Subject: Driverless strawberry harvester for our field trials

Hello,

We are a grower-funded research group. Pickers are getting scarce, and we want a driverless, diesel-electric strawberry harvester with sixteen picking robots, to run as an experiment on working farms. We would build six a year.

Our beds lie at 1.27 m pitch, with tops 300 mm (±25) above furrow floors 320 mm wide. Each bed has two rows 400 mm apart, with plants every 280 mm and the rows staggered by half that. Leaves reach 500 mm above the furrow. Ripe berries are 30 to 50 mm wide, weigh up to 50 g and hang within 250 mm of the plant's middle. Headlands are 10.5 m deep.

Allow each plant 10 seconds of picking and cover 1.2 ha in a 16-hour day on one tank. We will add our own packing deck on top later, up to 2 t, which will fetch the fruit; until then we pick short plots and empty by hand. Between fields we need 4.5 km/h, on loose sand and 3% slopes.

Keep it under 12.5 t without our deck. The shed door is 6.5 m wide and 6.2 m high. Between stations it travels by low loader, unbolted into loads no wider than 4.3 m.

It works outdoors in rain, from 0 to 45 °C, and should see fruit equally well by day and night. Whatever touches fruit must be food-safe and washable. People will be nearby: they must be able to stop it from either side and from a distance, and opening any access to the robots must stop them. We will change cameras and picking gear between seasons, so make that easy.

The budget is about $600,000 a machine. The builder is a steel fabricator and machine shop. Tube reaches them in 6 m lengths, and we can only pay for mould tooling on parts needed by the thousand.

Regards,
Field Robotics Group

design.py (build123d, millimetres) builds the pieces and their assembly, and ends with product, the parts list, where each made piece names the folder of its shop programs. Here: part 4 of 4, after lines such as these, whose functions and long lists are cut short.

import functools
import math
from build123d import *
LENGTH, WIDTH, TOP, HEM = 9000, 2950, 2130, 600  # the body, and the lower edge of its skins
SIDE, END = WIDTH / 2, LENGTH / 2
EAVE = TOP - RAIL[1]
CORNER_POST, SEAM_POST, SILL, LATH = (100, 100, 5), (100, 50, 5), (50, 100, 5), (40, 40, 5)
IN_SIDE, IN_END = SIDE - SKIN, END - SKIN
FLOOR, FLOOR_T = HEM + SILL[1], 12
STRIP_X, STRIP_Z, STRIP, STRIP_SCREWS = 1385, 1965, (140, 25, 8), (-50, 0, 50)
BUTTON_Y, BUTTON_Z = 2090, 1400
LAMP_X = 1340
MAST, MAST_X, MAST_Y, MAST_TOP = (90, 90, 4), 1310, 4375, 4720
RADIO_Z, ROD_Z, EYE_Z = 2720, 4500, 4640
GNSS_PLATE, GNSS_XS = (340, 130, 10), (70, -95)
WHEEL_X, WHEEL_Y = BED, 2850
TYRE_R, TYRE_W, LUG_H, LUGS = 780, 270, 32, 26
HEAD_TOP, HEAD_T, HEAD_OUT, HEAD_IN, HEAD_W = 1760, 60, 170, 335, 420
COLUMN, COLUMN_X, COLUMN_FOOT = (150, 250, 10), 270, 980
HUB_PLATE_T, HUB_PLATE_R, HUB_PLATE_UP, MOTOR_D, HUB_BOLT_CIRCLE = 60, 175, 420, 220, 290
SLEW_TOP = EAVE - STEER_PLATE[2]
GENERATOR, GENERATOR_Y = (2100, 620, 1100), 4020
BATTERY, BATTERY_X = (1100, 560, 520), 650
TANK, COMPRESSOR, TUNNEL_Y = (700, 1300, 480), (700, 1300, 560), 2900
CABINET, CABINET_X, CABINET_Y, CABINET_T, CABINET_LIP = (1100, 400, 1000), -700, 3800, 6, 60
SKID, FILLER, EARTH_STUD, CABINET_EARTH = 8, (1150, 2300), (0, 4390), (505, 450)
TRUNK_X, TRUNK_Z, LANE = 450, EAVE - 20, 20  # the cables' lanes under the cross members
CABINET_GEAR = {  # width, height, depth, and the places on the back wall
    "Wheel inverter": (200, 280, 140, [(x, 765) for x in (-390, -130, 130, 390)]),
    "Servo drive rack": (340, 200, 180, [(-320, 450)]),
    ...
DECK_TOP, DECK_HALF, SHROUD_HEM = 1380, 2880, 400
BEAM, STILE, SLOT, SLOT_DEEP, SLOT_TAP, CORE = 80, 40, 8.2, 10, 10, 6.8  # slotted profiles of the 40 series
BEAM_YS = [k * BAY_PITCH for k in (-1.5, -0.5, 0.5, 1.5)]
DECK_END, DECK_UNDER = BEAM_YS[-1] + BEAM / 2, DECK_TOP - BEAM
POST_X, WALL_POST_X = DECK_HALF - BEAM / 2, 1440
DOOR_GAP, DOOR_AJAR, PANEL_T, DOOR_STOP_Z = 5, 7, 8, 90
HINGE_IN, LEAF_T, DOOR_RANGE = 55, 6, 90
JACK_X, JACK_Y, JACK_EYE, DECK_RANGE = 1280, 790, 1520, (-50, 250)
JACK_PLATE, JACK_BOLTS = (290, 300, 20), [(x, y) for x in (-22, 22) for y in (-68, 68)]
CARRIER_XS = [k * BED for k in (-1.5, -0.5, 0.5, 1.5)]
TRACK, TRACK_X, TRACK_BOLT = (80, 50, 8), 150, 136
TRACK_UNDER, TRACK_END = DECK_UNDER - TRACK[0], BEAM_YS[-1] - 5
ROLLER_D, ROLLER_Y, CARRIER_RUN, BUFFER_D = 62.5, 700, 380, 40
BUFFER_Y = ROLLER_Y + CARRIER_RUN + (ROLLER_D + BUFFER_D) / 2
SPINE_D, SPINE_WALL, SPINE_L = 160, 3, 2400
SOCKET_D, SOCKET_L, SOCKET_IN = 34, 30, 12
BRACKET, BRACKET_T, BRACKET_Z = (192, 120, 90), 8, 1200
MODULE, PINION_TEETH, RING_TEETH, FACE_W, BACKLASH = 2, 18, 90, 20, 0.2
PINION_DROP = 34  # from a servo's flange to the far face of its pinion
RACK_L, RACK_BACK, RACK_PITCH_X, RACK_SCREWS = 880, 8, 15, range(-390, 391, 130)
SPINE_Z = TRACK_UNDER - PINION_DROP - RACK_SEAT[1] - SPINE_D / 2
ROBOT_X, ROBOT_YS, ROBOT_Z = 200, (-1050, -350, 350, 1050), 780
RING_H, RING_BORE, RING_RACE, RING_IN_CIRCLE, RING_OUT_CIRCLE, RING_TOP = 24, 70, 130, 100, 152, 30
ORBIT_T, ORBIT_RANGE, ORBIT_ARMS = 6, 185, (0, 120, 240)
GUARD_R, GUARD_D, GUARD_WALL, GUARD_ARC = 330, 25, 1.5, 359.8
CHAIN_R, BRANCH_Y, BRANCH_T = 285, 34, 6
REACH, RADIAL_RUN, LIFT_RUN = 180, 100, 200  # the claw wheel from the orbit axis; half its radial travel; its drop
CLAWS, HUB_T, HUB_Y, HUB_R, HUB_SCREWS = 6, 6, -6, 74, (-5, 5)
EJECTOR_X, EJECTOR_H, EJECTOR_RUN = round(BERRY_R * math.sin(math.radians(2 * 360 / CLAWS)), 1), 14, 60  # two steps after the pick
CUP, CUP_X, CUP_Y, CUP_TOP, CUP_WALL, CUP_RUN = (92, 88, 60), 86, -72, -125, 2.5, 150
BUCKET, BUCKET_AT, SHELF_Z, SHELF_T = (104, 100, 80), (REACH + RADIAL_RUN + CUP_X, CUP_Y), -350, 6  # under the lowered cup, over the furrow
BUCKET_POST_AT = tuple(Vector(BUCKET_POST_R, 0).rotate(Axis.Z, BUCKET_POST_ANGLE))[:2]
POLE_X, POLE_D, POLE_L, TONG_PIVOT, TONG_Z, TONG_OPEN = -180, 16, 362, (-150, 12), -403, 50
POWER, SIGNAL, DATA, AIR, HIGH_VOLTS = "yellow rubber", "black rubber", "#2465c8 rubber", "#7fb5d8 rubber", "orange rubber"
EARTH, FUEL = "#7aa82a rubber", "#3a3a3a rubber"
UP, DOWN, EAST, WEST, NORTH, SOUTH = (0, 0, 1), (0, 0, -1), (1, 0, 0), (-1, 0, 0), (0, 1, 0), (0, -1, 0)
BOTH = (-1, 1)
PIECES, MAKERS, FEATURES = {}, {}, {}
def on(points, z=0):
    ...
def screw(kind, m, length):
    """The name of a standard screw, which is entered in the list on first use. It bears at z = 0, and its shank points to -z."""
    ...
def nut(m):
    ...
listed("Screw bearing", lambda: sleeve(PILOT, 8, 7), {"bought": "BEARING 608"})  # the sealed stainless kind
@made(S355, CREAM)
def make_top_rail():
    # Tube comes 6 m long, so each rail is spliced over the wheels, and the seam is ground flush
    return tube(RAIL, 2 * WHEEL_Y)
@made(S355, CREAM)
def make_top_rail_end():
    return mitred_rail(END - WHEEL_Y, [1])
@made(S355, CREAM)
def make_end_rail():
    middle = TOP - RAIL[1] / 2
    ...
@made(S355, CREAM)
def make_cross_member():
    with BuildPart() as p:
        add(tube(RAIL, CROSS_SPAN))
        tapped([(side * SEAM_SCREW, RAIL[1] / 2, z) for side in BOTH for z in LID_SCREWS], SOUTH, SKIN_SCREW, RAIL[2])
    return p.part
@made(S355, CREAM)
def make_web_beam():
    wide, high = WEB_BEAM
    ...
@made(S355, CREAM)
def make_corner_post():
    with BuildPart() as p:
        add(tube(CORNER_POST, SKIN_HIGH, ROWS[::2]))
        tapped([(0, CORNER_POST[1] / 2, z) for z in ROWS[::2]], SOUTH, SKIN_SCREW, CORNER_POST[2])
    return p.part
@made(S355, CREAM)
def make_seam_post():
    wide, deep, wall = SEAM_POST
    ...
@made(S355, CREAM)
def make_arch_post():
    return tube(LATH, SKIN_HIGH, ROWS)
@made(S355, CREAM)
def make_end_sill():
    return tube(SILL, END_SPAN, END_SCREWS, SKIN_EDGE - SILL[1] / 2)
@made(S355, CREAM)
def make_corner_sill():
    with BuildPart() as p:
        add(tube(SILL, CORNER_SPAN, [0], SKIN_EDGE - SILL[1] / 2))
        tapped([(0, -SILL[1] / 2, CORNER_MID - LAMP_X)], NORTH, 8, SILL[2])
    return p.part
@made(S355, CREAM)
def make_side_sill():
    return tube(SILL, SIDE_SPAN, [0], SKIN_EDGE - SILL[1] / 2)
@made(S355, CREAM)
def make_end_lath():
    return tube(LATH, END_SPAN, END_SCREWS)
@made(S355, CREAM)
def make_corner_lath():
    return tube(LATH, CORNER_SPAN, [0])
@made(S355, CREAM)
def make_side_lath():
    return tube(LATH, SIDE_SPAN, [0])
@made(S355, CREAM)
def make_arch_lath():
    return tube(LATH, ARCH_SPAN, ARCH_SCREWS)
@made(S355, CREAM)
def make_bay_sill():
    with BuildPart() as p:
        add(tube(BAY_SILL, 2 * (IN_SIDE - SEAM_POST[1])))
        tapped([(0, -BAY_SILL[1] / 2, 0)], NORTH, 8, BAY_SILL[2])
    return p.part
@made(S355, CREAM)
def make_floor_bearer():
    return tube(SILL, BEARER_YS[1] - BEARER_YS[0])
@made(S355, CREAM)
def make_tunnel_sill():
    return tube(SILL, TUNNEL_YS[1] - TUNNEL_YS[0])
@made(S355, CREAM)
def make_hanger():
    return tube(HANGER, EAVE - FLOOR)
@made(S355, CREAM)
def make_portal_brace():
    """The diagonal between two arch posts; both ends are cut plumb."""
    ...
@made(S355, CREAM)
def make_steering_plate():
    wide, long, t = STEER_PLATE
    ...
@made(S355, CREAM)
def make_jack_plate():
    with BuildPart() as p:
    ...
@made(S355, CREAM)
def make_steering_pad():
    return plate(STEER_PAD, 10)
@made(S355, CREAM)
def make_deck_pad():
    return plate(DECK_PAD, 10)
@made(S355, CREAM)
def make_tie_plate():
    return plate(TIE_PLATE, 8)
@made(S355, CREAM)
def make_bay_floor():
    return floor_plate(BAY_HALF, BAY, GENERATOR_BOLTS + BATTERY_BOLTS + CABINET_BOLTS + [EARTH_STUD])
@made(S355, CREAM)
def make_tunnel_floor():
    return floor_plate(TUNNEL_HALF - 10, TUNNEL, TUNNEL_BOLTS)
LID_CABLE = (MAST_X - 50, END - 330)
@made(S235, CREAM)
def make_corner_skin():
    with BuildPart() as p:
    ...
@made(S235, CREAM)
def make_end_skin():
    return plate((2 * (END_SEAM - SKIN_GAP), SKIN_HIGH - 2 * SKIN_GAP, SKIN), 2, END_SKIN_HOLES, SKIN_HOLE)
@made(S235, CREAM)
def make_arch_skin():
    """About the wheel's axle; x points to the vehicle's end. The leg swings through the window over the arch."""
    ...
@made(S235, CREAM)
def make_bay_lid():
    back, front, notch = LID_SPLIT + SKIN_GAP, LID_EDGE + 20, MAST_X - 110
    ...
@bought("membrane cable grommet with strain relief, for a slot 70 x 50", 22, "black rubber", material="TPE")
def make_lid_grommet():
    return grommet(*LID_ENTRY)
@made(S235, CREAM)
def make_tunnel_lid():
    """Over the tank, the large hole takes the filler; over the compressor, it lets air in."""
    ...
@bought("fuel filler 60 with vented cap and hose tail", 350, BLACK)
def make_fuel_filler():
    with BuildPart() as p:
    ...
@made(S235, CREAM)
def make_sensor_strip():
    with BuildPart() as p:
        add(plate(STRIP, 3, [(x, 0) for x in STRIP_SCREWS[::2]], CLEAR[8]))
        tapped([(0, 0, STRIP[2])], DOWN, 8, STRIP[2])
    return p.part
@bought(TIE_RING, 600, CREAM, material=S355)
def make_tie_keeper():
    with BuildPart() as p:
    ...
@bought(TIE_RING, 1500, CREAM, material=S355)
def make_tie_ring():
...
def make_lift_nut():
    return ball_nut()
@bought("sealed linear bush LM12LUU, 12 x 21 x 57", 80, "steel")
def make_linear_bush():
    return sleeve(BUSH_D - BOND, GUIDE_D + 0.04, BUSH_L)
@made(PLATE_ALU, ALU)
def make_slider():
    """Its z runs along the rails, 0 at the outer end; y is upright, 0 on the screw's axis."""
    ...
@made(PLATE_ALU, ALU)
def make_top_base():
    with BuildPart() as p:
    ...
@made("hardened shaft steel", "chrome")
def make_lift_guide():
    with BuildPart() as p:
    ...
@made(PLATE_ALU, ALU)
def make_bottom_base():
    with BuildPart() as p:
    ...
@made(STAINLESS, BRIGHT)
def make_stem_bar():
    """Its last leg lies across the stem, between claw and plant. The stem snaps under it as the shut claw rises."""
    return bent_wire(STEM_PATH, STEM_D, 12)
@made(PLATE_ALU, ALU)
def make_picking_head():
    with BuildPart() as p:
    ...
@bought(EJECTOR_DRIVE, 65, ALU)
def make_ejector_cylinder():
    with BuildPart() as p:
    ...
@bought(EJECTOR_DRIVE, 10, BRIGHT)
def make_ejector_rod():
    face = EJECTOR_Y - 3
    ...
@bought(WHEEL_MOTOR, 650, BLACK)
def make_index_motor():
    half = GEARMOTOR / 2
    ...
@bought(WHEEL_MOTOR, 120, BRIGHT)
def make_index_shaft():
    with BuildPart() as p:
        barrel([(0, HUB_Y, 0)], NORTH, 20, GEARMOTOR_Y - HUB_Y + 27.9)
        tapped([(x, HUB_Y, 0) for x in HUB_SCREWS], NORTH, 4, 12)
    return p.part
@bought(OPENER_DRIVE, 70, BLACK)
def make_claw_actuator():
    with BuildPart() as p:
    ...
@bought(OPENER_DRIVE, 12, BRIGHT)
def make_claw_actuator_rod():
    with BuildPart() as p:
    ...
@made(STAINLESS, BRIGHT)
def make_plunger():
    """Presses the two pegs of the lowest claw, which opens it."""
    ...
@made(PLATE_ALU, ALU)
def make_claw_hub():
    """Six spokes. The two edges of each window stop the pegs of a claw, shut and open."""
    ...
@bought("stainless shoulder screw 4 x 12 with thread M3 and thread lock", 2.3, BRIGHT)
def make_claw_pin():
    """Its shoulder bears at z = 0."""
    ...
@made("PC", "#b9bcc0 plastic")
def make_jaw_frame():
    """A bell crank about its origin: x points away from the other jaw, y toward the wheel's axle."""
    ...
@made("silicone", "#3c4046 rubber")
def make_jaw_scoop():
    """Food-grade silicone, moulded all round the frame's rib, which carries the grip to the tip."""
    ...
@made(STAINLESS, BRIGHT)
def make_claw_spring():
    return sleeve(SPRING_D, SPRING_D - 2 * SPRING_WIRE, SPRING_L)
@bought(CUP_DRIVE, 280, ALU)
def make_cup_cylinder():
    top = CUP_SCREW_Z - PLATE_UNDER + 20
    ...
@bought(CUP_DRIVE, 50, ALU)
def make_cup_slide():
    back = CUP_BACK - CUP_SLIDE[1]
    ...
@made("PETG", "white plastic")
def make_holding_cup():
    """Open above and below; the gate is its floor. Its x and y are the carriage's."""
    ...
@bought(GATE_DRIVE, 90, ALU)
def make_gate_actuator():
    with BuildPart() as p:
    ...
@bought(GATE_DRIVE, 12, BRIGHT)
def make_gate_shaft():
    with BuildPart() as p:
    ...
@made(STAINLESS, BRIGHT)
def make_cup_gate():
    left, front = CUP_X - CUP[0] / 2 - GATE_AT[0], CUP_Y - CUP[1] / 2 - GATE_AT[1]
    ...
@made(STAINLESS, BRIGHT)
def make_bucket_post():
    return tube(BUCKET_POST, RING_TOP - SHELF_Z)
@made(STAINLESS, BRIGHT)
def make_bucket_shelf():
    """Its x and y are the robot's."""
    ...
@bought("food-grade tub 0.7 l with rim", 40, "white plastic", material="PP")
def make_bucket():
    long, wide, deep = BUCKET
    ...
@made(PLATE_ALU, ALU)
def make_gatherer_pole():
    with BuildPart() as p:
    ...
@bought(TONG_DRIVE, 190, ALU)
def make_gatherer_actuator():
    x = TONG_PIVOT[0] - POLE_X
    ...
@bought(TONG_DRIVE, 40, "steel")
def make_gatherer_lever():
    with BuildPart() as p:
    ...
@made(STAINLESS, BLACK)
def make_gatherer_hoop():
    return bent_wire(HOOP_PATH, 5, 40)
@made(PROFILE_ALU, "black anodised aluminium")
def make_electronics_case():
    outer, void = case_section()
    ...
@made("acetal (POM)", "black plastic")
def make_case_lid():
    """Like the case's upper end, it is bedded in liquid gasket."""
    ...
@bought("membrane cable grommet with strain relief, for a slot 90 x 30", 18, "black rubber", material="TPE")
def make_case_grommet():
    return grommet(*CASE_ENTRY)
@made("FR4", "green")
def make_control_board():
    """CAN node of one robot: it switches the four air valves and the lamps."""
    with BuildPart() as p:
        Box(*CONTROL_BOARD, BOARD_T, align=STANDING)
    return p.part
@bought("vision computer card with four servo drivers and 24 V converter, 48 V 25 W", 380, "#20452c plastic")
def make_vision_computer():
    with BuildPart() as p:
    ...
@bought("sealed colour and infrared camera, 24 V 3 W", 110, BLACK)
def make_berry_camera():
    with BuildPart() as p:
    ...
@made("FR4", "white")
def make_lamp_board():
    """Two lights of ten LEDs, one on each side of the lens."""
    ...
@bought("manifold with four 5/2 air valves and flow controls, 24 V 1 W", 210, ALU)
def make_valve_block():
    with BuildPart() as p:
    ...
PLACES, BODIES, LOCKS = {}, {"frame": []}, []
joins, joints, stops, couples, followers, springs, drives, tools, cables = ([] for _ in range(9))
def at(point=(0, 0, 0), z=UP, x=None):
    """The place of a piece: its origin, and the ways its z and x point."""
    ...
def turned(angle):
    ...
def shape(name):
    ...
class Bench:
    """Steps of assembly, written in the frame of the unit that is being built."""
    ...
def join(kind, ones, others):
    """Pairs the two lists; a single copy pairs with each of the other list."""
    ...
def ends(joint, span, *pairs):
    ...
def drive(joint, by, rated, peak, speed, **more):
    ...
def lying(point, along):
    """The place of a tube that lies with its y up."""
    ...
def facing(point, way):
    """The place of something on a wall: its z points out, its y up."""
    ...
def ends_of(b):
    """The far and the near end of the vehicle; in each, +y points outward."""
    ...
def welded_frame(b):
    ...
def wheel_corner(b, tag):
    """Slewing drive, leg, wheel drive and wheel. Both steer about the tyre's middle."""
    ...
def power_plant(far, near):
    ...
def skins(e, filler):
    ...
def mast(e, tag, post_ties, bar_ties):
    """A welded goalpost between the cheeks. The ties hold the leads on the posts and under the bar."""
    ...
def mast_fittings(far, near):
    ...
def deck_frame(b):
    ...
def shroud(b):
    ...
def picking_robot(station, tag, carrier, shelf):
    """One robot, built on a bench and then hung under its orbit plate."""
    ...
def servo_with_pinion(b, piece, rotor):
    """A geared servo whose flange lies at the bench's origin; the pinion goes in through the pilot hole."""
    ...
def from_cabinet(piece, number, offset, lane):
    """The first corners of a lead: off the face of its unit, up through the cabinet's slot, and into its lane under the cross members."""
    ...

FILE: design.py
def trunk(piece, number, offset, lane, y):
    return [*from_cabinet(piece, number, offset, lane), (TRUNK_X + LANE * lane, y, TRUNK_Z)]


def supply_leads(b):
    floor = FLOOR + FLOOR_T
    b.lead(20, HIGH_VOLTS, ("frame", *trunk("Main contactor", 0, 0, 0, 3600), (-700, GENERATOR_Y, TRUNK_Z), (-700, GENERATOR_Y, floor + 860)))
    for side, piece, number in zip(BOTH, ("Main contactor", "Rail converter"), (1, 0)):
        post = (400 - BATTERY_X, side * 60 - GENERATOR_Y)
        b.lead(16, SIGNAL, ("frame", *from_cabinet(piece, number, 20, 0)[:3], (*post, TRUNK_Z), (*post, floor + BATTERY[2] + 30)))
    b.lead(18, POWER, ("frame", *from_cabinet("Rail converter", 0, 140, 0)[:3], (-210, -3050, TRUNK_Z), (-210, -3050, floor + COMPRESSOR[2] - 100)))
    neck, stud_y = (200, TUNNEL_Y - 450, floor + TANK[2] + 50), EARTH_STUD[1]
    b.lead(45, FUEL, ("frame", (*FILLER, TOP - 58), (*FILLER, 1700), (*neck[:2], 1600), neck))
    for x in (0, 40):  # feed and return
        b.lead(12, FUEL, ("frame", (x, TUNNEL_Y + 500, floor + TANK[2]), (x, TUNNEL_Y + 500, floor + 620), (x, GENERATOR_Y - 230, floor + 620)))
    b.lead(9, EARTH, ("frame", (-100, GENERATOR_Y + 230, floor + 300), (-100, stud_y, floor + 300), (-100, stud_y, floor + 5), (-10, stud_y, floor + 5)))
    *_, (x, riser, _), _ = from_cabinet("Rail converter", 0, CABINET_EARTH[0] - 340, 0)
    b.lead(9, EARTH, ("frame", (x - 20, -CABINET_Y - CABINET_T - 6, floor + CABINET_EARTH[1]), (x, riser, floor + CABINET_EARTH[1]), (x, riser, TRUNK_Z - 60), (100, -stud_y, TRUNK_Z - 60), (100, -stud_y, floor + 5), (10, -stud_y, floor + 5)))
    units = [(piece, k) for piece, (*_, places) in CABINET_GEAR.items() for k in range(len(places))]
    for k, (piece, number) in enumerate(units):  # the cabinet's own loom: link, 24 V, CAN and stop circuit
        start, end = (from_cabinet(*unit, -25, 0)[0] for unit in ((piece, number), units[k - 1]))
        b.lead(8, SIGNAL, ("frame", start, (start[0], -CABINET_Y - 340, start[2]), (end[0] + 15, -CABINET_Y - 340, end[2]), (end[0] + 15, *end[1:])))


def corner_leads(b, k, a, c, leg):
    """Wheel drive, steering drive, jack and stop button of one corner."""
    x, y = a * WHEEL_X, c * WHEEL_Y
    bore = (x, y, EAVE + 90), (x, y, SLEW_TOP)
    b.lead(16, HIGH_VOLTS, ("frame", *trunk("Wheel inverter", k, 0, 1 + k, y), (x - a * 330, y, TRUNK_Z), (x - a * 200, y, EAVE + 90), *bore),
           (leg, (x, y, HEAD_TOP + 10), (x, y, HEAD_TOP - HEAD_T - 15), (x - a * COLUMN_X, y, HEAD_TOP - HEAD_T - 15), (x - a * COLUMN_X, y, TYRE_R + MOTOR_D / 2)))
    tail = y - a * 470
    b.lead(10, HIGH_VOLTS, ("frame", *trunk("Servo drive rack", 0, 42.5 * k - 106, 5 + k, tail - a * 90), (x - a * 190, tail - a * 90, HEAD_TOP + 66), (x - a * 190, tail, HEAD_TOP + 66)))
    b.lead(8, HIGH_VOLTS, ("frame", *trunk("Servo drive rack", 0, 21 * k + 64, 9 + k, c * JACK_Y), (a * 1020, c * JACK_Y, TRUNK_Z), (a * 1020, c * JACK_Y, EAVE + 80), (a * (JACK_X - 145), c * JACK_Y, EAVE + 80)))
    b.lead(6, POWER, ("frame", *trunk("Safety relay", 0, 12 * k - 10, 13 + k / 2, c * 2140), (a * 1380, c * 2140, TRUNK_Z), (a * 1380, c * BUTTON_Y, BUTTON_Z), (a * (SIDE - 28), c * BUTTON_Y, BUTTON_Z)))


def lock_leads(b):
    """The door locks are chained round the deck, clear of the carriers, and close the stop circuit."""
    deck, level = "deck lift", TRACK_UNDER - 25
    locks = sorted(LOCKS, key=lambda lock: math.atan2(lock[0][1], lock[0][0]))
    for (start, a), (end, c) in zip(locks, locks[1:]):
        (u, v), (s, t) = a[:2], c[:2]
        corner = [(max(u, s, key=abs), max(v, t, key=abs), level)] * (abs(u - s) > 1 and abs(v - t) > 1)
        b.lead(5, POWER, (deck, start, a, (u, v, level), *corner, (s, t, level), c, end))
    way, (end, c) = trunk("Safety relay", 0, 38, 28, -420), locks[0]
    b.lead(6, POWER, ("frame", *way, (*way[-1][:2], EAVE - 170)), (deck, (860, -420, DECK_TOP + 70), (860, -420, DECK_TOP - 60), (c[0], -420, DECK_TOP - 60), (c[0], -420, level), (*c[:2], level), c, end))


def carrier_leads(b, k, x):
    """They drop to the deck in a loop, and reach the spine's end in another."""
    deck, body, inboard, level = "deck lift", f"carrier {k + 1}", x - math.copysign(330, x), DECK_TOP - BEAM / 2
    plug = -SPINE_L / 2 - SPINE_WALL - SOCKET_L
    lanes = [(15, POWER, trunk("Rail converter", 0, 26 * k - 130, 15 + k, -760 - 60 * k), -6), (6, DATA, trunk("Network switch", 0, 20 * k - 130, 19 + k / 2, -778 - 60 * k), 5),
             (8, AIR, [(130, -2500 - 30 * k, FLOOR + FLOOR_T + 404), (130, -2500 - 30 * k, TRUNK_Z), (160 + 15 * k, -1500, TRUNK_Z), (160 + 15 * k, -792 - 60 * k, TRUNK_Z)], 12)]
    for d, finish, way, up in lanes:
        u, v, _ = way[-1]
        drop = u - 150 if inboard < u + 100 else u + 150
        b.lead(d, finish, ("frame", *way, (u, v, EAVE - 170)), (deck, (drop, v, DECK_TOP + 70), (drop, v, level), (inboard + up, v, level), (inboard + up, v - 60, SPINE_Z + up), (inboard + up, plug - 90, SPINE_Z + up)),
               (body, (x, plug - 90, SPINE_Z + up), (x, plug, SPINE_Z + up)))
    for side, y, v in zip(ROBOT_SIDES, ROBOT_YS, (4.5, 4.5, -4.5, -4.5)):  # hybrid leads inside the spine
        u, z = x + 4.5 * side, SPINE_Z + v
        b.lead(8, POWER, (body, (u, plug + SOCKET_L + SOCKET_IN, z), (u, y, z), (x + side * (SPINE_D / 2 - SOCKET_IN), y, z)))
    way = trunk("Rail converter", 0, 13 * k + 50, 21 + k / 2, 300 + 30 * k)
    u, v, _ = way[-1]
    drop = u - 150 if x < u else u + 150
    b.lead(8, POWER, ("frame", *way, (u, v, EAVE - 170)), (deck, (drop, v, DECK_TOP + 70), (drop, v, level + 10), (x + PINION_X + 14, v, level + 10), (x + PINION_X + 14, 119, level + 10)))


def end_leads(b, e, c):
    """Masts, cameras and lamp of one end. The corners are in that end's frame."""
    half, bar = MAST[0] / 2 + MAST_CABLE / 2, MAST_TOP - MAST[1] - MAST_CABLE / 2
    front, back = MAST_Y + MAST[0] / 2, MAST_Y - MAST[0] / 2
    count = iter(range(20))

    def run(d, *corners):
        k = next(count)
        source = ("Vehicle computer", "Network switch")[k % 2], 0, 13 * k + (5 if c > 0 else -130 * (1 - k % 2)), 23 + k / 3
        b.lead(d, SIGNAL, ("frame", *(trunk(*source, 3500) if c > 0 else from_cabinet(*source)[:3]), *map(e.point, corners)))

    def hole(side, u, v):
        return [(side * LID_CABLE[0] + u, LID_CABLE[1] + v, z) for z in (TRUNK_Z, TOP + 70)]

    def post(u, v, top):
        return [*hole(1, u, v), (MAST_X + 70, MAST_Y - 170, TOP + 40), (MAST_X + half, MAST_Y + v, 2620), (MAST_X + half, MAST_Y + v, top)]

    def across(u, v, x):
        return [*post(u, v, 4560), (MAST_X + half + 10, back - 40, 4580), (MAST_X - half - 10, back - 40, 4600), (MAST_X - half - 20, MAST_Y + v, bar), (x, MAST_Y + v, bar)]

    run(20, *hole(1, -8, 0), (MAST_X - 130, MAST_Y - 40, TOP + 45), (MAST_X - 150, END - 30, TOP + 40), (200, END - 25, TOP + 20), (150, END + 25, TOP - 20), (150, END + 25, TOP - 190), (45, END + 20, TOP - 90))
    run(8, *across(10, -7, 260), (260, back - 50, bar - 5), (260, back - 50, MAST_TOP + 28), (260, MAST_Y, MAST_TOP + 28), (GNSS_XS[0] + 115, MAST_Y, MAST_TOP + 28))
    run(6, *across(10, 1, -230), (-230, back - 40, bar - 5), (-230, back - 40, MAST_TOP + 30), (-230, MAST_Y, MAST_TOP + 30), (GNSS_XS[1] - 55, MAST_Y, MAST_TOP + 30))
    run(6, *post(10, 8, 4420), (MAST_X + half + 5, front + 30, 4440), (MAST_X, front + 22, 4460), (MAST_X, front + 22, EYE_Z - 115))
    clamp = (-MAST_X, back - 15) if c > 0 else (-MAST_X - half - 9, MAST_Y)
    run(6, *across(4, 8, 190 - MAST_X), (150 - MAST_X, back, 4400), (80 - MAST_X, back - 30, 4360), (clamp[0], back - 15, 4360), *[(*clamp, 4360)] * (c < 0), (*clamp, ROD_Z - 90))
    run(5, (-1385, 4370, TRUNK_Z), (-1385, 4370, HEM - 50), (-LAMP_X - 20, IN_END - SILL[0] / 2 - 32, HEM - 50))
    run(4, *post(0, -14, MAST_TOP + 26), (MAST_X + 12, MAST_Y - 7, MAST_TOP + 26))
    if c < 0:
        run(4, *across(4, -12, 70 - WHIP_X), (70 - WHIP_X, back - 25, bar - 5), (70 - WHIP_X, back - 25, MAST_TOP + 20), (70 - WHIP_X, MAST_Y, MAST_TOP + 20), (14 - WHIP_X, MAST_Y, MAST_TOP + 20))
        run(6, *hole(-1, 0, 0), (-MAST_X - 90, back - 50, TOP + 30), (-MAST_X - half, MAST_Y, 2400), (-MAST_X - half, MAST_Y, 2600), (-MAST_X - half, front + 8, RADIO_Z - 60))
        run(6, *across(16, -3, 90 - MAST_X), (half - MAST_X, MAST_Y, 4560), (half - MAST_X, MAST_Y, 4160), (half + 5 - MAST_X, front + 25, 4100), (-MAST_X - 50, front + 40, 4110), (-MAST_X - 50, front + 50, 4230), (-MAST_X, front + 22, 4380), (-MAST_X, front + 22, EYE_Z - 115))
    else:
        for side in BOTH:
            run(6, *hole(side, 0, -12), (side * 1180, END - 60, TOP + 12), (side * 1250, END + 25, TOP + 12), (side * 1290, END + 90, STRIP_Z + 20), (side * (STRIP_X - 50), END + 125, STRIP_Z + 20))
        way = trunk("Network switch", 0, 140, 27, -480)
        b.lead(6, DATA, ("frame", *way, (*way[-1][:2], EAVE - 170)), ("deck lift", (1150, -480, DECK_TOP + 70), (1150, -480, DECK_TOP - 40), (POST_X - 190, -480, DECK_TOP - 40), (POST_X - 190, -480, BAY_CAMERA_Z), (POST_X - 190, BEAM_YS[1] + 35, BAY_CAMERA_Z)))


def carrier(deck, number, x):
    """A spine with four robots, which rolls along the bed so that they stand still while the vehicle moves on."""
    b = deck.within(Pos(x, 0, 0))
    body = b.joint(f"carrier {number}", "slide", deck.body, (0, 0, ROLLER_Z), NORTH, (-CARRIER_RUN, CARRIER_RUN))
    c = b.aside(body)
    spine = c.put("Carrier spine", [lying((0, 0, SPINE_Z), NORTH)])
    for side in BOTH:
        cap = c.put("Spine cap", [facing((0, side * SPINE_L / 2, SPINE_Z), (0, side, 0))], (0, side, 0))
        saddles = c.put("Spine saddle", [facing((0, side * ROLLER_Y + a * 40, SPINE_Z), (0, a, 0)) for a in BOTH])
        join("weld", cap + saddles, spine)
        join("weld", saddles, c.put("Roller bracket", [lying((0, side * ROLLER_Y, BRACKET_Z), NORTH)]))
    stations = [c.within(Pos(side * ROBOT_X, y, ROBOT_Z) * turned(90 - 90 * side)) for side, y in zip(ROBOT_SIDES, ROBOT_YS)]
    shelves = []
    for s in stations:
        branches = s.put("Branch plate", [at((0, y, 0), SOUTH) for y in (-BRANCH_Y, BRANCH_Y + BRANCH_T)], EAST)
        tray = s.aside()
        plate_ = tray.put("Orbit plate", [Pos(0, 0, RING_TOP)])
        join("weld", tray.put("Guard ring", [Pos(0, 0, RING_TOP + ORBIT_T + GUARD_D / 2) * turned(60)]), plate_)
        post = tray.put("Bucket post", [Pos(*BUCKET_POST_AT, (RING_TOP + SHELF_Z) / 2)], DOWN)
        shelves += tray.put("Bucket shelf", [Pos(0, 0, SHELF_Z - SHELF_T)], DOWN)
        join("weld", plate_ + shelves[-1:], post)
        s.bring(plate_[0], tray, DOWN, 100)
        join("weld", branches, spine)
        join("weld", branches, plate_)
        s.fasten("Spine socket", [(SPINE_D / 2 - ROBOT_X, 0, SPINE_Z - ROBOT_Z)], EAST)
    c.fasten("Spine socket", [(0, -SPINE_L / 2 - SPINE_WALL, SPINE_Z)], SOUTH)
    join("weld", c.put("Rack seat", [Pos(0, 0, SPINE_Z + SPINE_D / 2)]), spine)
    rack = c.put("Rack", [Pos(0, 0, TRACK_UNDER - PINION_DROP)])
    c.fasten(screw("Cap screw", 6, 30), [(0, y, TRACK_UNDER - PINION_DROP + FACE_W) for y in RACK_SCREWS], UP)
    rollers = [c.put("Track roller", [facing((side * BRACKET[0] / 2, a * ROLLER_Y, ROLLER_Z), (side, 0, 0)) for a in BOTH], (side, 0, 0)) for side in BOTH]
    for side in BOTH:
        c.fasten(nut(16), [(side * (BRACKET[0] / 2 - BRACKET_T), a * ROLLER_Y, ROLLER_Z) for a in BOTH], (-side, 0, 0), 30)
    for k, s in enumerate(stations):
        picking_robot(s, f"robot {4 * number - 3 + k}", body, [shelves[k]])
    b.bring(body, c, NORTH, 3500)
    buffers = [b.put("Buffer", [facing((side * (TRACK_X - TRACK[2]), a * BUFFER_Y, DECK_UNDER - TRACK[0] / 2), (-side, 0, 0)) for a in BOTH], (-side, 0, 0), 60) for side in BOTH]
    b.put("Drive plate", [Pos(0, 0, TRACK_UNDER - ORBIT_T)], NORTH, 20)
    b.fasten(screw("Cap screw", 6, 12), on(DRIVE_PLATE_SCREWS, TRACK_UNDER - ORBIT_T), DOWN, 30)
    pinion = b.joint(f"carrier {number} pinion", "hinge", deck.body, (PINION_X, 0, TRACK_UNDER), UP)
    servo, gear = servo_with_pinion(b.within(Pos(PINION_X, 0, TRACK_UNDER) * turned(90)), "Carrier servo", pinion)
    ends(body, (-CARRIER_RUN, CARRIER_RUN), *zip(rollers[0], buffers[0]))
    couples.append({"follows": pinion, "drive": body, "ratio": -360 / (math.pi * MODULE * PINION_TEETH), "between": gear + rack})
    drive(body, servo, 850, 2500, 800, brake=True)


def pick_deck(b):
    """Built on a table, brought under the body from the side, and pinned to four jacks that run together."""
    deck = b.joint("deck lift", "slide", "frame", (0, 0, JACK_EYE), UP, DECK_RANGE)
    d = b.aside(deck)
    deck_frame(d)
    for number, x in enumerate(CARRIER_XS, 1):
        carrier(d, number, x)
    shroud(d)
    b.bring("deck", d, WEST, 2 * DECK_HALF)
    for side in BOTH:
        for y in (-JACK_Y, JACK_Y):
            j = b.within(Pos(side * JACK_X, y, EAVE) * turned(90 + 90 * side))
            jack = j.unit([("Deck jack", Location(), "frame"), ("Jack rod", Location(), deck)], UP, 700)
            j.fasten(screw("Cap screw", 12, 35), on(JACK_BOLTS, 16), UP, 250)
            grip = EYE_W / 2 + 0.2 + LUG[2]
            j.fasten(screw("Hexagon bolt", 20, 80), [(-grip, 0, JACK_EYE - EAVE)], WEST, 100, deck)
            j.fasten(nut(20), [(grip, 0, JACK_EYE - EAVE)], EAST, 60, deck)
    ends(deck, DECK_RANGE, jack, jack)
    # The four jacks can also tilt the deck a little to follow the beds; they are listed as one slide, by one of them, with the force of all
    drive(deck, jack, 4 * 15000, 4 * 22000, 30, brake=True)


def lay_out(shop_floor):
    """Puts the whole vehicle together, and gives its wheels."""
    far_end, near_end = ends_of(shop_floor)
    welded_frame(shop_floor)
    power_plant(far_end, near_end)
    corners = [(a, c, f"{end} {hand}") for c, end in zip(BOTH, ("near", "far")) for a, hand in zip(BOTH, ("left", "right"))]
    wheels = [wheel_corner(shop_floor.within(Pos(a * WHEEL_X, c * WHEEL_Y, 0) * turned(90 + 90 * a)), tag) for a, c, tag in corners]
    pick_deck(shop_floor)
    skins(far_end, filler=True)
    skins(near_end, filler=False)
    mast(far_end, "far", ((3950, 4250), range(2500, 4500, 260)), range(-1200, 1300, 480))
    mast(near_end, "near", ((2460, 2550, 2860, 4100, 4330), range(2640, 4600, 310)), (-1200, -900, -590, -270, 300, 610, 900, 1200))
    mast_fittings(far_end, near_end)
    supply_leads(shop_floor)
    lock_leads(shop_floor)
    for number, (a, c, tag) in enumerate(corners):
        corner_leads(shop_floor, number, a, c, f"{tag} steering")
    for number, x in enumerate(CARRIER_XS):
        carrier_leads(shop_floor, number, x)
    end_leads(shop_floor, far_end, 1)
    end_leads(shop_floor, near_end, -1)
    return wheels

def entry(name):
    """A piece's line in the product, with its threads."""
    threads = [{"male": f["kind"] == "stud", "d": f["d"], "pitch": f["pitch"], "from": list(f["at"]), "to": list(Vector(f["at"]) + Vector(f["way"]) * f["depth"])} for f in FEATURES[name] if "pitch" in f]
    return {**PIECES[name], **({"threads": threads} if threads else {})}


def robots(**moves):
    """The same move for every robot."""
    return {j["name"]: value for key, value in moves.items() for j in joints if j["name"].startswith("robot") and j["name"].split(" ", 2)[2] == key.replace("_", " ")}


def every(ending, value):
    return {j["name"]: value for j in joints if j["name"].endswith(ending)}


def carriers(value):
    return {j["name"]: value for j in joints if j["name"].startswith("carrier") and j["type"] == "slide"}


def show():
    """The vehicle rolls on while the carriers hold the robots over their plants. They look, pick, index, unload into the cup and empty it; the wheels then turn for the headland."""
    return [
        {"move": {"deck lift": -40, **carriers(300), **robots(gatherer=TONG_OPEN), **{f"left door {k}": DOOR_RANGE - DOOR_AJAR for k in (1, 2, 3)}}, "seconds": 1},
        {"move": {"roll": 300, **carriers(0), **robots(orbit=180, radial=40)}, "seconds": 1.3},
        {"move": {"roll": 400, **carriers(-100), **robots(lift=-LIFT_RUN, claw=7)}, "seconds": 0.6},
        {"move": {"roll": 450, **carriers(-150), **robots(claw=0)}, "seconds": 0.3},
        {"move": {"roll": 550, **carriers(-250), **robots(lift=0)}, "seconds": 0.5},
        {"move": {"roll": 650, **carriers(-350), **robots(claw_wheel=2 * 360 / CLAWS, gatherer=0, orbit=0, radial=0)}, "seconds": 1},
        {"move": robots(ejector=EJECTOR_RUN, radial=RADIAL_RUN, cup=0), "seconds": 0.4},
        {"move": robots(ejector=0, cup=CUP_RUN), "seconds": 0.5},
        {"move": robots(gate=90), "seconds": 0.3},
        {"move": {"deck lift": 200, **robots(cup=0, gate=0), **every("steering", 90)}, "seconds": 1.2}]


if __name__ == "__main__":
    works = Bench()
    wheels = lay_out(works)
    assembly = Compound(children=[
        *[place * shape("Top rail") for place in PLACES["Top rail"]],  # Top rail
        *[place * shape("Top rail end") for place in PLACES["Top rail end"]],  # Top rail end
        *[place * shape("End rail") for place in PLACES["End rail"]],  # End rail
        *[place * shape("Cross member") for place in PLACES["Cross member"]],  # Cross member
        *[place * shape("Web beam") for place in PLACES["Web beam"]],  # Web beam
        *[place * shape("Jack plate") for place in PLACES["Jack plate"]],  # Jack plate
        *[place * shape("Steering plate") for place in PLACES["Steering plate"]],  # Steering plate
        *[place * shape("Corner post") for place in PLACES["Corner post"]],  # Corner post
        *[place * shape("Seam post") for place in PLACES["Seam post"]],  # Seam post
        *[place * shape("Arch post") for place in PLACES["Arch post"]],  # Arch post
        *[place * shape("End lath") for place in PLACES["End lath"]],  # End lath
        *[place * shape("Corner lath") for place in PLACES["Corner lath"]],  # Corner lath
        *[place * shape("Side lath") for place in PLACES["Side lath"]],  # Side lath
        *[place * shape("End sill") for place in PLACES["End sill"]],  # End sill
        *[place * shape("Corner sill") for place in PLACES["Corner sill"]],  # Corner sill
        *[place * shape("Side sill") for place in PLACES["Side sill"]],  # Side sill
        *[place * shape("Arch lath") for place in PLACES["Arch lath"]],  # Arch lath
        *[place * shape("Bay sill") for place in PLACES["Bay sill"]],  # Bay sill
        *[place * shape("Floor bearer") for place in PLACES["Floor bearer"]],  # Floor bearer
        *[place * shape("Bay floor") for place in PLACES["Bay floor"]],  # Bay floor
        *[place * shape("Hanger") for place in PLACES["Hanger"]],  # Hanger
        *[place * shape("Tunnel sill") for place in PLACES["Tunnel sill"]],  # Tunnel sill
        *[place * shape("Portal brace") for place in PLACES["Portal brace"]],  # Portal brace
        *[place * shape("Tunnel floor") for place in PLACES["Tunnel floor"]],  # Tunnel floor
        *[place * shape("Steering pad") for place in PLACES["Steering pad"]],  # Steering pad
        *[place * shape("Deck pad") for place in PLACES["Deck pad"]],  # Deck pad
        *[place * shape("Mast foot") for place in PLACES["Mast foot"]],  # Mast foot
        *[place * shape("Mast cheek") for place in PLACES["Mast cheek"]],  # Mast cheek
        *[place * shape("Tie plate") for place in PLACES["Tie plate"]],  # Tie plate
        *[place * shape("Tie keeper") for place in PLACES["Tie keeper"]],  # Tie keeper
        *[place * shape("Tie ring") for place in PLACES["Tie ring"]],  # Tie ring
        *[place * shape("Fuel tank") for place in PLACES["Fuel tank"]],  # Fuel tank
        *[place * shape("Hexagon bolt M12x20 with thread lock") for place in PLACES["Hexagon bolt M12x20 with thread lock"]],  # Hexagon bolt M12x20 with thread lock
        *[place * shape("Air compressor") for place in PLACES["Air compressor"]],  # Air compressor
        *[place * shape("Generator") for place in PLACES["Generator"]],  # Generator
        *[place * shape("Battery") for place in PLACES["Battery"]],  # Battery
        *[place * shape("Cabinet back") for place in PLACES["Cabinet back"]],  # Cabinet back
        *[place * shape("Cabinet grommet") for place in PLACES["Cabinet grommet"]],  # Cabinet grommet
        *[place * shape("Wheel inverter") for place in PLACES["Wheel inverter"]],  # Wheel inverter
        *[place * shape("Cap screw M6x10 with thread lock") for place in PLACES["Cap screw M6x10 with thread lock"]],  # Cap screw M6x10 with thread lock
        *[place * shape("Servo drive rack") for place in PLACES["Servo drive rack"]],  # Servo drive rack
        *[place * shape("Rail converter") for place in PLACES["Rail converter"]],  # Rail converter
        *[place * shape("Main contactor") for place in PLACES["Main contactor"]],  # Main contactor
        *[place * shape("Vehicle computer") for place in PLACES["Vehicle computer"]],  # Vehicle computer
        *[place * shape("Fuse block") for place in PLACES["Fuse block"]],  # Fuse block
        *[place * shape("Safety relay") for place in PLACES["Safety relay"]],  # Safety relay
        *[place * shape("Network switch") for place in PLACES["Network switch"]],  # Network switch
        *[place * shape("Cabinet cover") for place in PLACES["Cabinet cover"]],  # Cabinet cover
        *[place * shape("Button screw M6x10 with thread lock") for place in PLACES["Button screw M6x10 with thread lock"]],  # Button screw M6x10 with thread lock
        *[place * shape("Steering drive") for place in PLACES["Steering drive"]],  # Steering drive
        *[place * shape("Steering ring") for place in PLACES["Steering ring"]],  # Steering ring
        *[place * shape("Cap screw M16x50") for place in PLACES["Cap screw M16x50"]],  # Cap screw M16x50
        *[place * shape("Leg head") for place in PLACES["Leg head"]],  # Leg head
        *[place * shape("Leg yoke") for place in PLACES["Leg yoke"]],  # Leg yoke
        *[place * shape("Leg column") for place in PLACES["Leg column"]],  # Leg column
        *[place * shape("Hub plate") for place in PLACES["Hub plate"]],  # Hub plate
        *[place * shape("Cap screw M16x80") for place in PLACES["Cap screw M16x80"]],  # Cap screw M16x80
        *[place * shape("Wheel motor") for place in PLACES["Wheel motor"]],  # Wheel motor
        *[place * shape("Wheel hub") for place in PLACES["Wheel hub"]],  # Wheel hub
        *[place * shape("Wheel rim") for place in PLACES["Wheel rim"]],  # Wheel rim
        *[place * shape("Tyre") for place in PLACES["Tyre"]],  # Tyre
        *[place * shape("Nut M16") for place in PLACES["Nut M16"]],  # Nut M16
        *[place * shape("Cross beam") for place in PLACES["Cross beam"]],  # Cross beam
        *[place * shape("End beam") for place in PLACES["End beam"]],  # End beam
        *[place * shape("Lift beam") for place in PLACES["Lift beam"]],  # Lift beam
        *[place * shape("Jack lug") for place in PLACES["Jack lug"]],  # Jack lug
        *[place * shape("Cap screw M12x25 with thread lock") for place in PLACES["Cap screw M12x25 with thread lock"]],  # Cap screw M12x25 with thread lock
        *[place * shape("Carrier track") for place in PLACES["Carrier track"]],  # Carrier track
        *[place * shape("Cap screw M8x90") for place in PLACES["Cap screw M8x90"]],  # Cap screw M8x90
        *[place * shape("Carrier spine") for place in PLACES["Carrier spine"]],  # Carrier spine
        *[place * shape("Spine cap") for place in PLACES["Spine cap"]],  # Spine cap
        *[place * shape("Spine saddle") for place in PLACES["Spine saddle"]],  # Spine saddle
        *[place * shape("Roller bracket") for place in PLACES["Roller bracket"]],  # Roller bracket
        *[place * shape("Branch plate") for place in PLACES["Branch plate"]],  # Branch plate
        *[place * shape("Orbit plate") for place in PLACES["Orbit plate"]],  # Orbit plate
        *[place * shape("Guard ring") for place in PLACES["Guard ring"]],  # Guard ring
        *[place * shape("Bucket post") for place in PLACES["Bucket post"]],  # Bucket post
        *[place * shape("Bucket shelf") for place in PLACES["Bucket shelf"]],  # Bucket shelf
        *[place * shape("Spine socket") for place in PLACES["Spine socket"]],  # Spine socket
        *[place * shape("Rack seat") for place in PLACES["Rack seat"]],  # Rack seat
        *[place * shape("Rack") for place in PLACES["Rack"]],  # Rack
        *[place * shape("Cap screw M6x30") for place in PLACES["Cap screw M6x30"]],  # Cap screw M6x30
        *[place * shape("Track roller") for place in PLACES["Track roller"]],  # Track roller
        *[place * shape("Robot base") for place in PLACES["Robot base"]],  # Robot base
        *[place * shape("Rail block") for place in PLACES["Rail block"]],  # Rail block
        *[place * shape("Sunk screw M6x20") for place in PLACES["Sunk screw M6x20"]],  # Sunk screw M6x20
        *[place * shape("Orbit gear ring") for place in PLACES["Orbit gear ring"]],  # Orbit gear ring
        *[place * shape("Orbit inner ring") for place in PLACES["Orbit inner ring"]],  # Orbit inner ring
        *[place * shape("Radial motor") for place in PLACES["Radial motor"]],  # Radial motor
        *[place * shape("Sunk screw M4x25") for place in PLACES["Sunk screw M4x25"]],  # Sunk screw M4x25
        *[place * shape("Radial rail") for place in PLACES["Radial rail"]],  # Radial rail
        *[place * shape("Slider") for place in PLACES["Slider"]],  # Slider
        *[place * shape("Linear bush") for place in PLACES["Linear bush"]],  # Linear bush
        *[place * shape("Radial nut") for place in PLACES["Radial nut"]],  # Radial nut
        *[place * shape("Top base") for place in PLACES["Top base"]],  # Top base
        *[place * shape("Lift guide") for place in PLACES["Lift guide"]],  # Lift guide
        *[place * shape("Lift motor") for place in PLACES["Lift motor"]],  # Lift motor
        *[place * shape("Sunk screw M4x16") for place in PLACES["Sunk screw M4x16"]],  # Sunk screw M4x16
        *[place * shape("Picking head") for place in PLACES["Picking head"]],  # Picking head
        *[place * shape("Ejector cylinder") for place in PLACES["Ejector cylinder"]],  # Ejector cylinder
        *[place * shape("Ejector rod") for place in PLACES["Ejector rod"]],  # Ejector rod
        *[place * shape("Cap screw M4x30") for place in PLACES["Cap screw M4x30"]],  # Cap screw M4x30
        *[place * shape("Claw actuator") for place in PLACES["Claw actuator"]],  # Claw actuator
        *[place * shape("Claw actuator rod") for place in PLACES["Claw actuator rod"]],  # Claw actuator rod
        *[place * shape("Plunger") for place in PLACES["Plunger"]],  # Plunger
        *[place * shape("Cap screw M3x8") for place in PLACES["Cap screw M3x8"]],  # Cap screw M3x8
        *[place * shape("Index motor") for place in PLACES["Index motor"]],  # Index motor
        *[place * shape("Index shaft") for place in PLACES["Index shaft"]],  # Index shaft
        *[place * shape("Cap screw M5x30") for place in PLACES["Cap screw M5x30"]],  # Cap screw M5x30
        *[place * shape("Lift nut") for place in PLACES["Lift nut"]],  # Lift nut
        *[place * shape("Bottom base") for place in PLACES["Bottom base"]],  # Bottom base
        *[place * shape("Screw bearing") for place in PLACES["Screw bearing"]],  # Screw bearing
        *[place * shape("Stem bar") for place in PLACES["Stem bar"]],  # Stem bar
        *[place * shape("Set screw M4x6 with thread lock") for place in PLACES["Set screw M4x6 with thread lock"]],  # Set screw M4x6 with thread lock
        *[place * shape("Cap screw M6x20") for place in PLACES["Cap screw M6x20"]],  # Cap screw M6x20
        *[place * shape("Claw hub") for place in PLACES["Claw hub"]],  # Claw hub
        *[place * shape("Jaw frame") for place in PLACES["Jaw frame"]],  # Jaw frame
        *[place * shape("Jaw scoop") for place in PLACES["Jaw scoop"]],  # Jaw scoop
        *[place * shape("Claw spring") for place in PLACES["Claw spring"]],  # Claw spring
        *[place * shape("Claw pin") for place in PLACES["Claw pin"]],  # Claw pin
        *[place * shape("Cap screw M4x16") for place in PLACES["Cap screw M4x16"]],  # Cap screw M4x16
        *[place * shape("Cup cylinder") for place in PLACES["Cup cylinder"]],  # Cup cylinder
        *[place * shape("Cup slide") for place in PLACES["Cup slide"]],  # Cup slide
        *[place * shape("Holding cup") for place in PLACES["Holding cup"]],  # Holding cup
        *[place * shape("Gate actuator") for place in PLACES["Gate actuator"]],  # Gate actuator
        *[place * shape("Gate shaft") for place in PLACES["Gate shaft"]],  # Gate shaft
        *[place * shape("Sunk screw M3x12") for place in PLACES["Sunk screw M3x12"]],  # Sunk screw M3x12
        *[place * shape("Cup gate") for place in PLACES["Cup gate"]],  # Cup gate
        *[place * shape("Cap screw M4x8 with thread lock") for place in PLACES["Cap screw M4x8 with thread lock"]],  # Cap screw M4x8 with thread lock
        *[place * shape("Cap screw M4x20") for place in PLACES["Cap screw M4x20"]],  # Cap screw M4x20
        *[place * shape("Electronics case") for place in PLACES["Electronics case"]],  # Electronics case
        *[place * shape("Sunk screw M4x20") for place in PLACES["Sunk screw M4x20"]],  # Sunk screw M4x20
        *[place * shape("Vision computer") for place in PLACES["Vision computer"]],  # Vision computer
        *[place * shape("Control board") for place in PLACES["Control board"]],  # Control board
        *[place * shape("Case lid") for place in PLACES["Case lid"]],  # Case lid
        *[place * shape("Case grommet") for place in PLACES["Case grommet"]],  # Case grommet
        *[place * shape("Cap screw M4x12") for place in PLACES["Cap screw M4x12"]],  # Cap screw M4x12
        *[place * shape("Valve block") for place in PLACES["Valve block"]],  # Valve block
        *[place * shape("Berry camera") for place in PLACES["Berry camera"]],  # Berry camera
        *[place * shape("Lamp board") for place in PLACES["Lamp board"]],  # Lamp board
        *[place * shape("Gatherer pole") for place in PLACES["Gatherer pole"]],  # Gatherer pole
        *[place * shape("Gatherer actuator") for place in PLACES["Gatherer actuator"]],  # Gatherer actuator
        *[place * shape("Gatherer lever") for place in PLACES["Gatherer lever"]],  # Gatherer lever
        *[place * shape("Gatherer hoop") for place in PLACES["Gatherer hoop"]],  # Gatherer hoop
        *[place * shape("Cap screw M6x16") for place in PLACES["Cap screw M6x16"]],  # Cap screw M6x16
        *[place * shape("Orbit servo") for place in PLACES["Orbit servo"]],  # Orbit servo
        *[place * shape("Orbit servo shaft") for place in PLACES["Orbit servo shaft"]],  # Orbit servo shaft
        *[place * shape("Pinion") for place in PLACES["Pinion"]],  # Pinion
        *[place * shape("Cap screw M5x14") for place in PLACES["Cap screw M5x14"]],  # Cap screw M5x14
        *[place * shape("Cable chain") for place in PLACES["Cable chain"]],  # Cable chain
        *[place * shape("Cap screw M5x8 with thread lock") for place in PLACES["Cap screw M5x8 with thread lock"]],  # Cap screw M5x8 with thread lock
        *[place * shape("Bucket") for place in PLACES["Bucket"]],  # Bucket
        *[place * shape("Buffer") for place in PLACES["Buffer"]],  # Buffer
        *[place * shape("Drive plate") for place in PLACES["Drive plate"]],  # Drive plate
        *[place * shape("Cap screw M6x12 with thread lock") for place in PLACES["Cap screw M6x12 with thread lock"]],  # Cap screw M6x12 with thread lock
        *[place * shape("Carrier servo") for place in PLACES["Carrier servo"]],  # Carrier servo
        *[place * shape("Carrier servo shaft") for place in PLACES["Carrier servo shaft"]],  # Carrier servo shaft
        *[place * shape("Shroud post") for place in PLACES["Shroud post"]],  # Shroud post
        *[place * shape("Cap screw M8x100") for place in PLACES["Cap screw M8x100"]],  # Cap screw M8x100
        *[place * shape("Bay camera") for place in PLACES["Bay camera"]],  # Bay camera
        *[place * shape("Side beam") for place in PLACES["Side beam"]],  # Side beam
        *[place * shape("Shroud lid") for place in PLACES["Shroud lid"]],  # Shroud lid
        *[place * shape("Button screw M6x20") for place in PLACES["Button screw M6x20"]],  # Button screw M6x20
        *[place * shape("Door lock") for place in PLACES["Door lock"]],  # Door lock
        *[place * shape("Ball stud") for place in PLACES["Ball stud"]],  # Ball stud
        *[place * shape("Side door rail") for place in PLACES["Side door rail"]],  # Side door rail
        *[place * shape("Door stile") for place in PLACES["Door stile"]],  # Door stile
        *[place * shape("Button screw M8x60") for place in PLACES["Button screw M8x60"]],  # Button screw M8x60
        *[place * shape("Side door panel") for place in PLACES["Side door panel"]],  # Side door panel
        *[place * shape("Lock armature") for place in PLACES["Lock armature"]],  # Lock armature
        *[place * shape("Hinge leaf") for place in PLACES["Hinge leaf"]],  # Hinge leaf
        *[place * shape("Hinge flap") for place in PLACES["Hinge flap"]],  # Hinge flap
        *[place * shape("Button screw M6x25") for place in PLACES["Button screw M6x25"]],  # Button screw M6x25
        *[place * shape("Gas spring") for place in PLACES["Gas spring"]],  # Gas spring
        *[place * shape("Ajar gas spring") for place in PLACES["Ajar gas spring"]],  # Ajar gas spring
        *[place * shape("Shroud wall") for place in PLACES["Shroud wall"]],  # Shroud wall
        *[place * shape("End door rail") for place in PLACES["End door rail"]],  # End door rail
        *[place * shape("End door panel") for place in PLACES["End door panel"]],  # End door panel
        *[place * shape("Deck jack") for place in PLACES["Deck jack"]],  # Deck jack
        *[place * shape("Jack rod") for place in PLACES["Jack rod"]],  # Jack rod
        *[place * shape("Cap screw M12x35") for place in PLACES["Cap screw M12x35"]],  # Cap screw M12x35
        *[place * shape("Hexagon bolt M20x80") for place in PLACES["Hexagon bolt M20x80"]],  # Hexagon bolt M20x80
        *[place * shape("Nut M20") for place in PLACES["Nut M20"]],  # Nut M20
        *[place * shape("End skin") for place in PLACES["End skin"]],  # End skin
        *[place * shape("Corner skin") for place in PLACES["Corner skin"]],  # Corner skin
        *[place * shape("Arch skin") for place in PLACES["Arch skin"]],  # Arch skin
        *[place * shape("Button screw M5x8 with thread lock") for place in PLACES["Button screw M5x8 with thread lock"]],  # Button screw M5x8 with thread lock
        *[place * shape("Stop button collar") for place in PLACES["Stop button collar"]],  # Stop button collar
        *[place * shape("Stop button") for place in PLACES["Stop button"]],  # Stop button
        *[place * shape("Bay lid") for place in PLACES["Bay lid"]],  # Bay lid
        *[place * shape("Lid grommet") for place in PLACES["Lid grommet"]],  # Lid grommet
        *[place * shape("Tunnel lid") for place in PLACES["Tunnel lid"]],  # Tunnel lid
        *[place * shape("Fuel filler") for place in PLACES["Fuel filler"]],  # Fuel filler
        *[place * shape("Sensor strip") for place in PLACES["Sensor strip"]],  # Sensor strip
        *[place * shape("Button screw M8x16 with thread lock") for place in PLACES["Button screw M8x16 with thread lock"]],  # Button screw M8x16 with thread lock
        *[place * shape("Dome camera") for place in PLACES["Dome camera"]],  # Dome camera
        *[place * shape("Marker lamp") for place in PLACES["Marker lamp"]],  # Marker lamp
        *[place * shape("Mast bar") for place in PLACES["Mast bar"]],  # Mast bar
        *[place * shape("Mast post") for place in PLACES["Mast post"]],  # Mast post
        *[place * shape("Antenna plate") for place in PLACES["Antenna plate"]],  # Antenna plate
        *[place * shape("Mast cap") for place in PLACES["Mast cap"]],  # Mast cap
        *[place * shape("Hexagon bolt M12x130") for place in PLACES["Hexagon bolt M12x130"]],  # Hexagon bolt M12x130
        *[place * shape("Nut M12") for place in PLACES["Nut M12"]],  # Nut M12
        *[place * shape("Satellite antenna") for place in PLACES["Satellite antenna"]],  # Satellite antenna
        *[place * shape("Inertial sensor") for place in PLACES["Inertial sensor"]],  # Inertial sensor
        *[place * shape("Cable tie") for place in PLACES["Cable tie"]],  # Cable tie
        *[place * shape("Mast camera") for place in PLACES["Mast camera"]],  # Mast camera
        *[place * shape("Round radio") for place in PLACES["Round radio"]],  # Round radio
        *[place * shape("Rod antenna") for place in PLACES["Rod antenna"]],  # Rod antenna
        *[place * shape("Long antenna") for place in PLACES["Long antenna"]],  # Long antenna
        *[place * shape("Whip antenna") for place in PLACES["Whip antenna"]],  # Whip antenna
        *[place * shape("Stop radio antenna") for place in PLACES["Stop radio antenna"]],  # Stop radio antenna
        *[place * shape("Corner lidar") for place in PLACES["Corner lidar"]],  # Corner lidar
        *[place * shape("Earthing chain") for place in PLACES["Earthing chain"]],  # Earthing chain
    ])
    product = {
        "name": "Strawberry harvesting robot vehicle",
        "yearly": 6,
        "pieces": {name: entry(name) for name in PLACES},
        "bodies": BODIES, "joins": joins, "joints": joints, "stops": stops, "couples": couples, "followers": followers, "springs": springs,
        "drives": drives, "tools": tools,
        # Rails: 650 V DC, 92 A from the generator through its breaker, main contactor 1 and fuse block 1; 48 V, 400 A from the converter, buffered by
        # the fused battery through contactor 2, and shared out by fuse block 2; 24 V, 60 A from the converter; air at 6 bar from the compressor
        # (48 V, 85 A, yellow 18); diesel from the tank by a feed and a return hose. Generator and cabinet each have an earth lead to the frame (green 9).
        # 650 V: four inverters, one for each wheel motor with its resolver and brake (orange 16, 4 x 6 mm2, through the steering ring and the leg);
        # the eight-axis driver for the steering motors (orange 10) and the jacks (orange 8), each with its encoder, brake and limit switches.
        # 48 V: each carrier's servo, which has its own driver, encoder and brake (yellow 8); each spine (yellow 15, 2 x 10 mm2, 60 A), and from its sockets
        # each orbit servo (yellow 8) and each robot's computer card (yellow 7). That card drives the radial and lift motors with encoders and brake, the
        # index motor and the claw actuator (black 5), reads the two cameras (blue 4), and gives 24 V and CAN to the control board, which switches the four
        # valves and the two lamp boards and reads the reed switches (black 3 and 4). Twin air tubes go to gatherer, cup, gate and ejector.
        # 24 V: computer, switch (blue Ethernet to each spine and the bay camera), masts, dome cameras, lidars and marker lamps (black).
        # The four stop buttons, the ten door locks (yellow 5 and 6, two channels) and the stop radio reach the safety relay, which opens both contactors,
        # dumps the air and takes the torque off every driver; the brakes then close by their springs.
        "cables": cables,
        "rolls": {"along": [0, 1, 0], "wheels": wheels},
        "order": works.steps,
        "show": show(),
        "spec": {"size": [LENGTH + 400, 2 * DECK_HALF + 130, 5500], "grams": 11400000, "volts": 48, "use": "vehicle, outdoor, wet", "celsius": [0, 45]}}
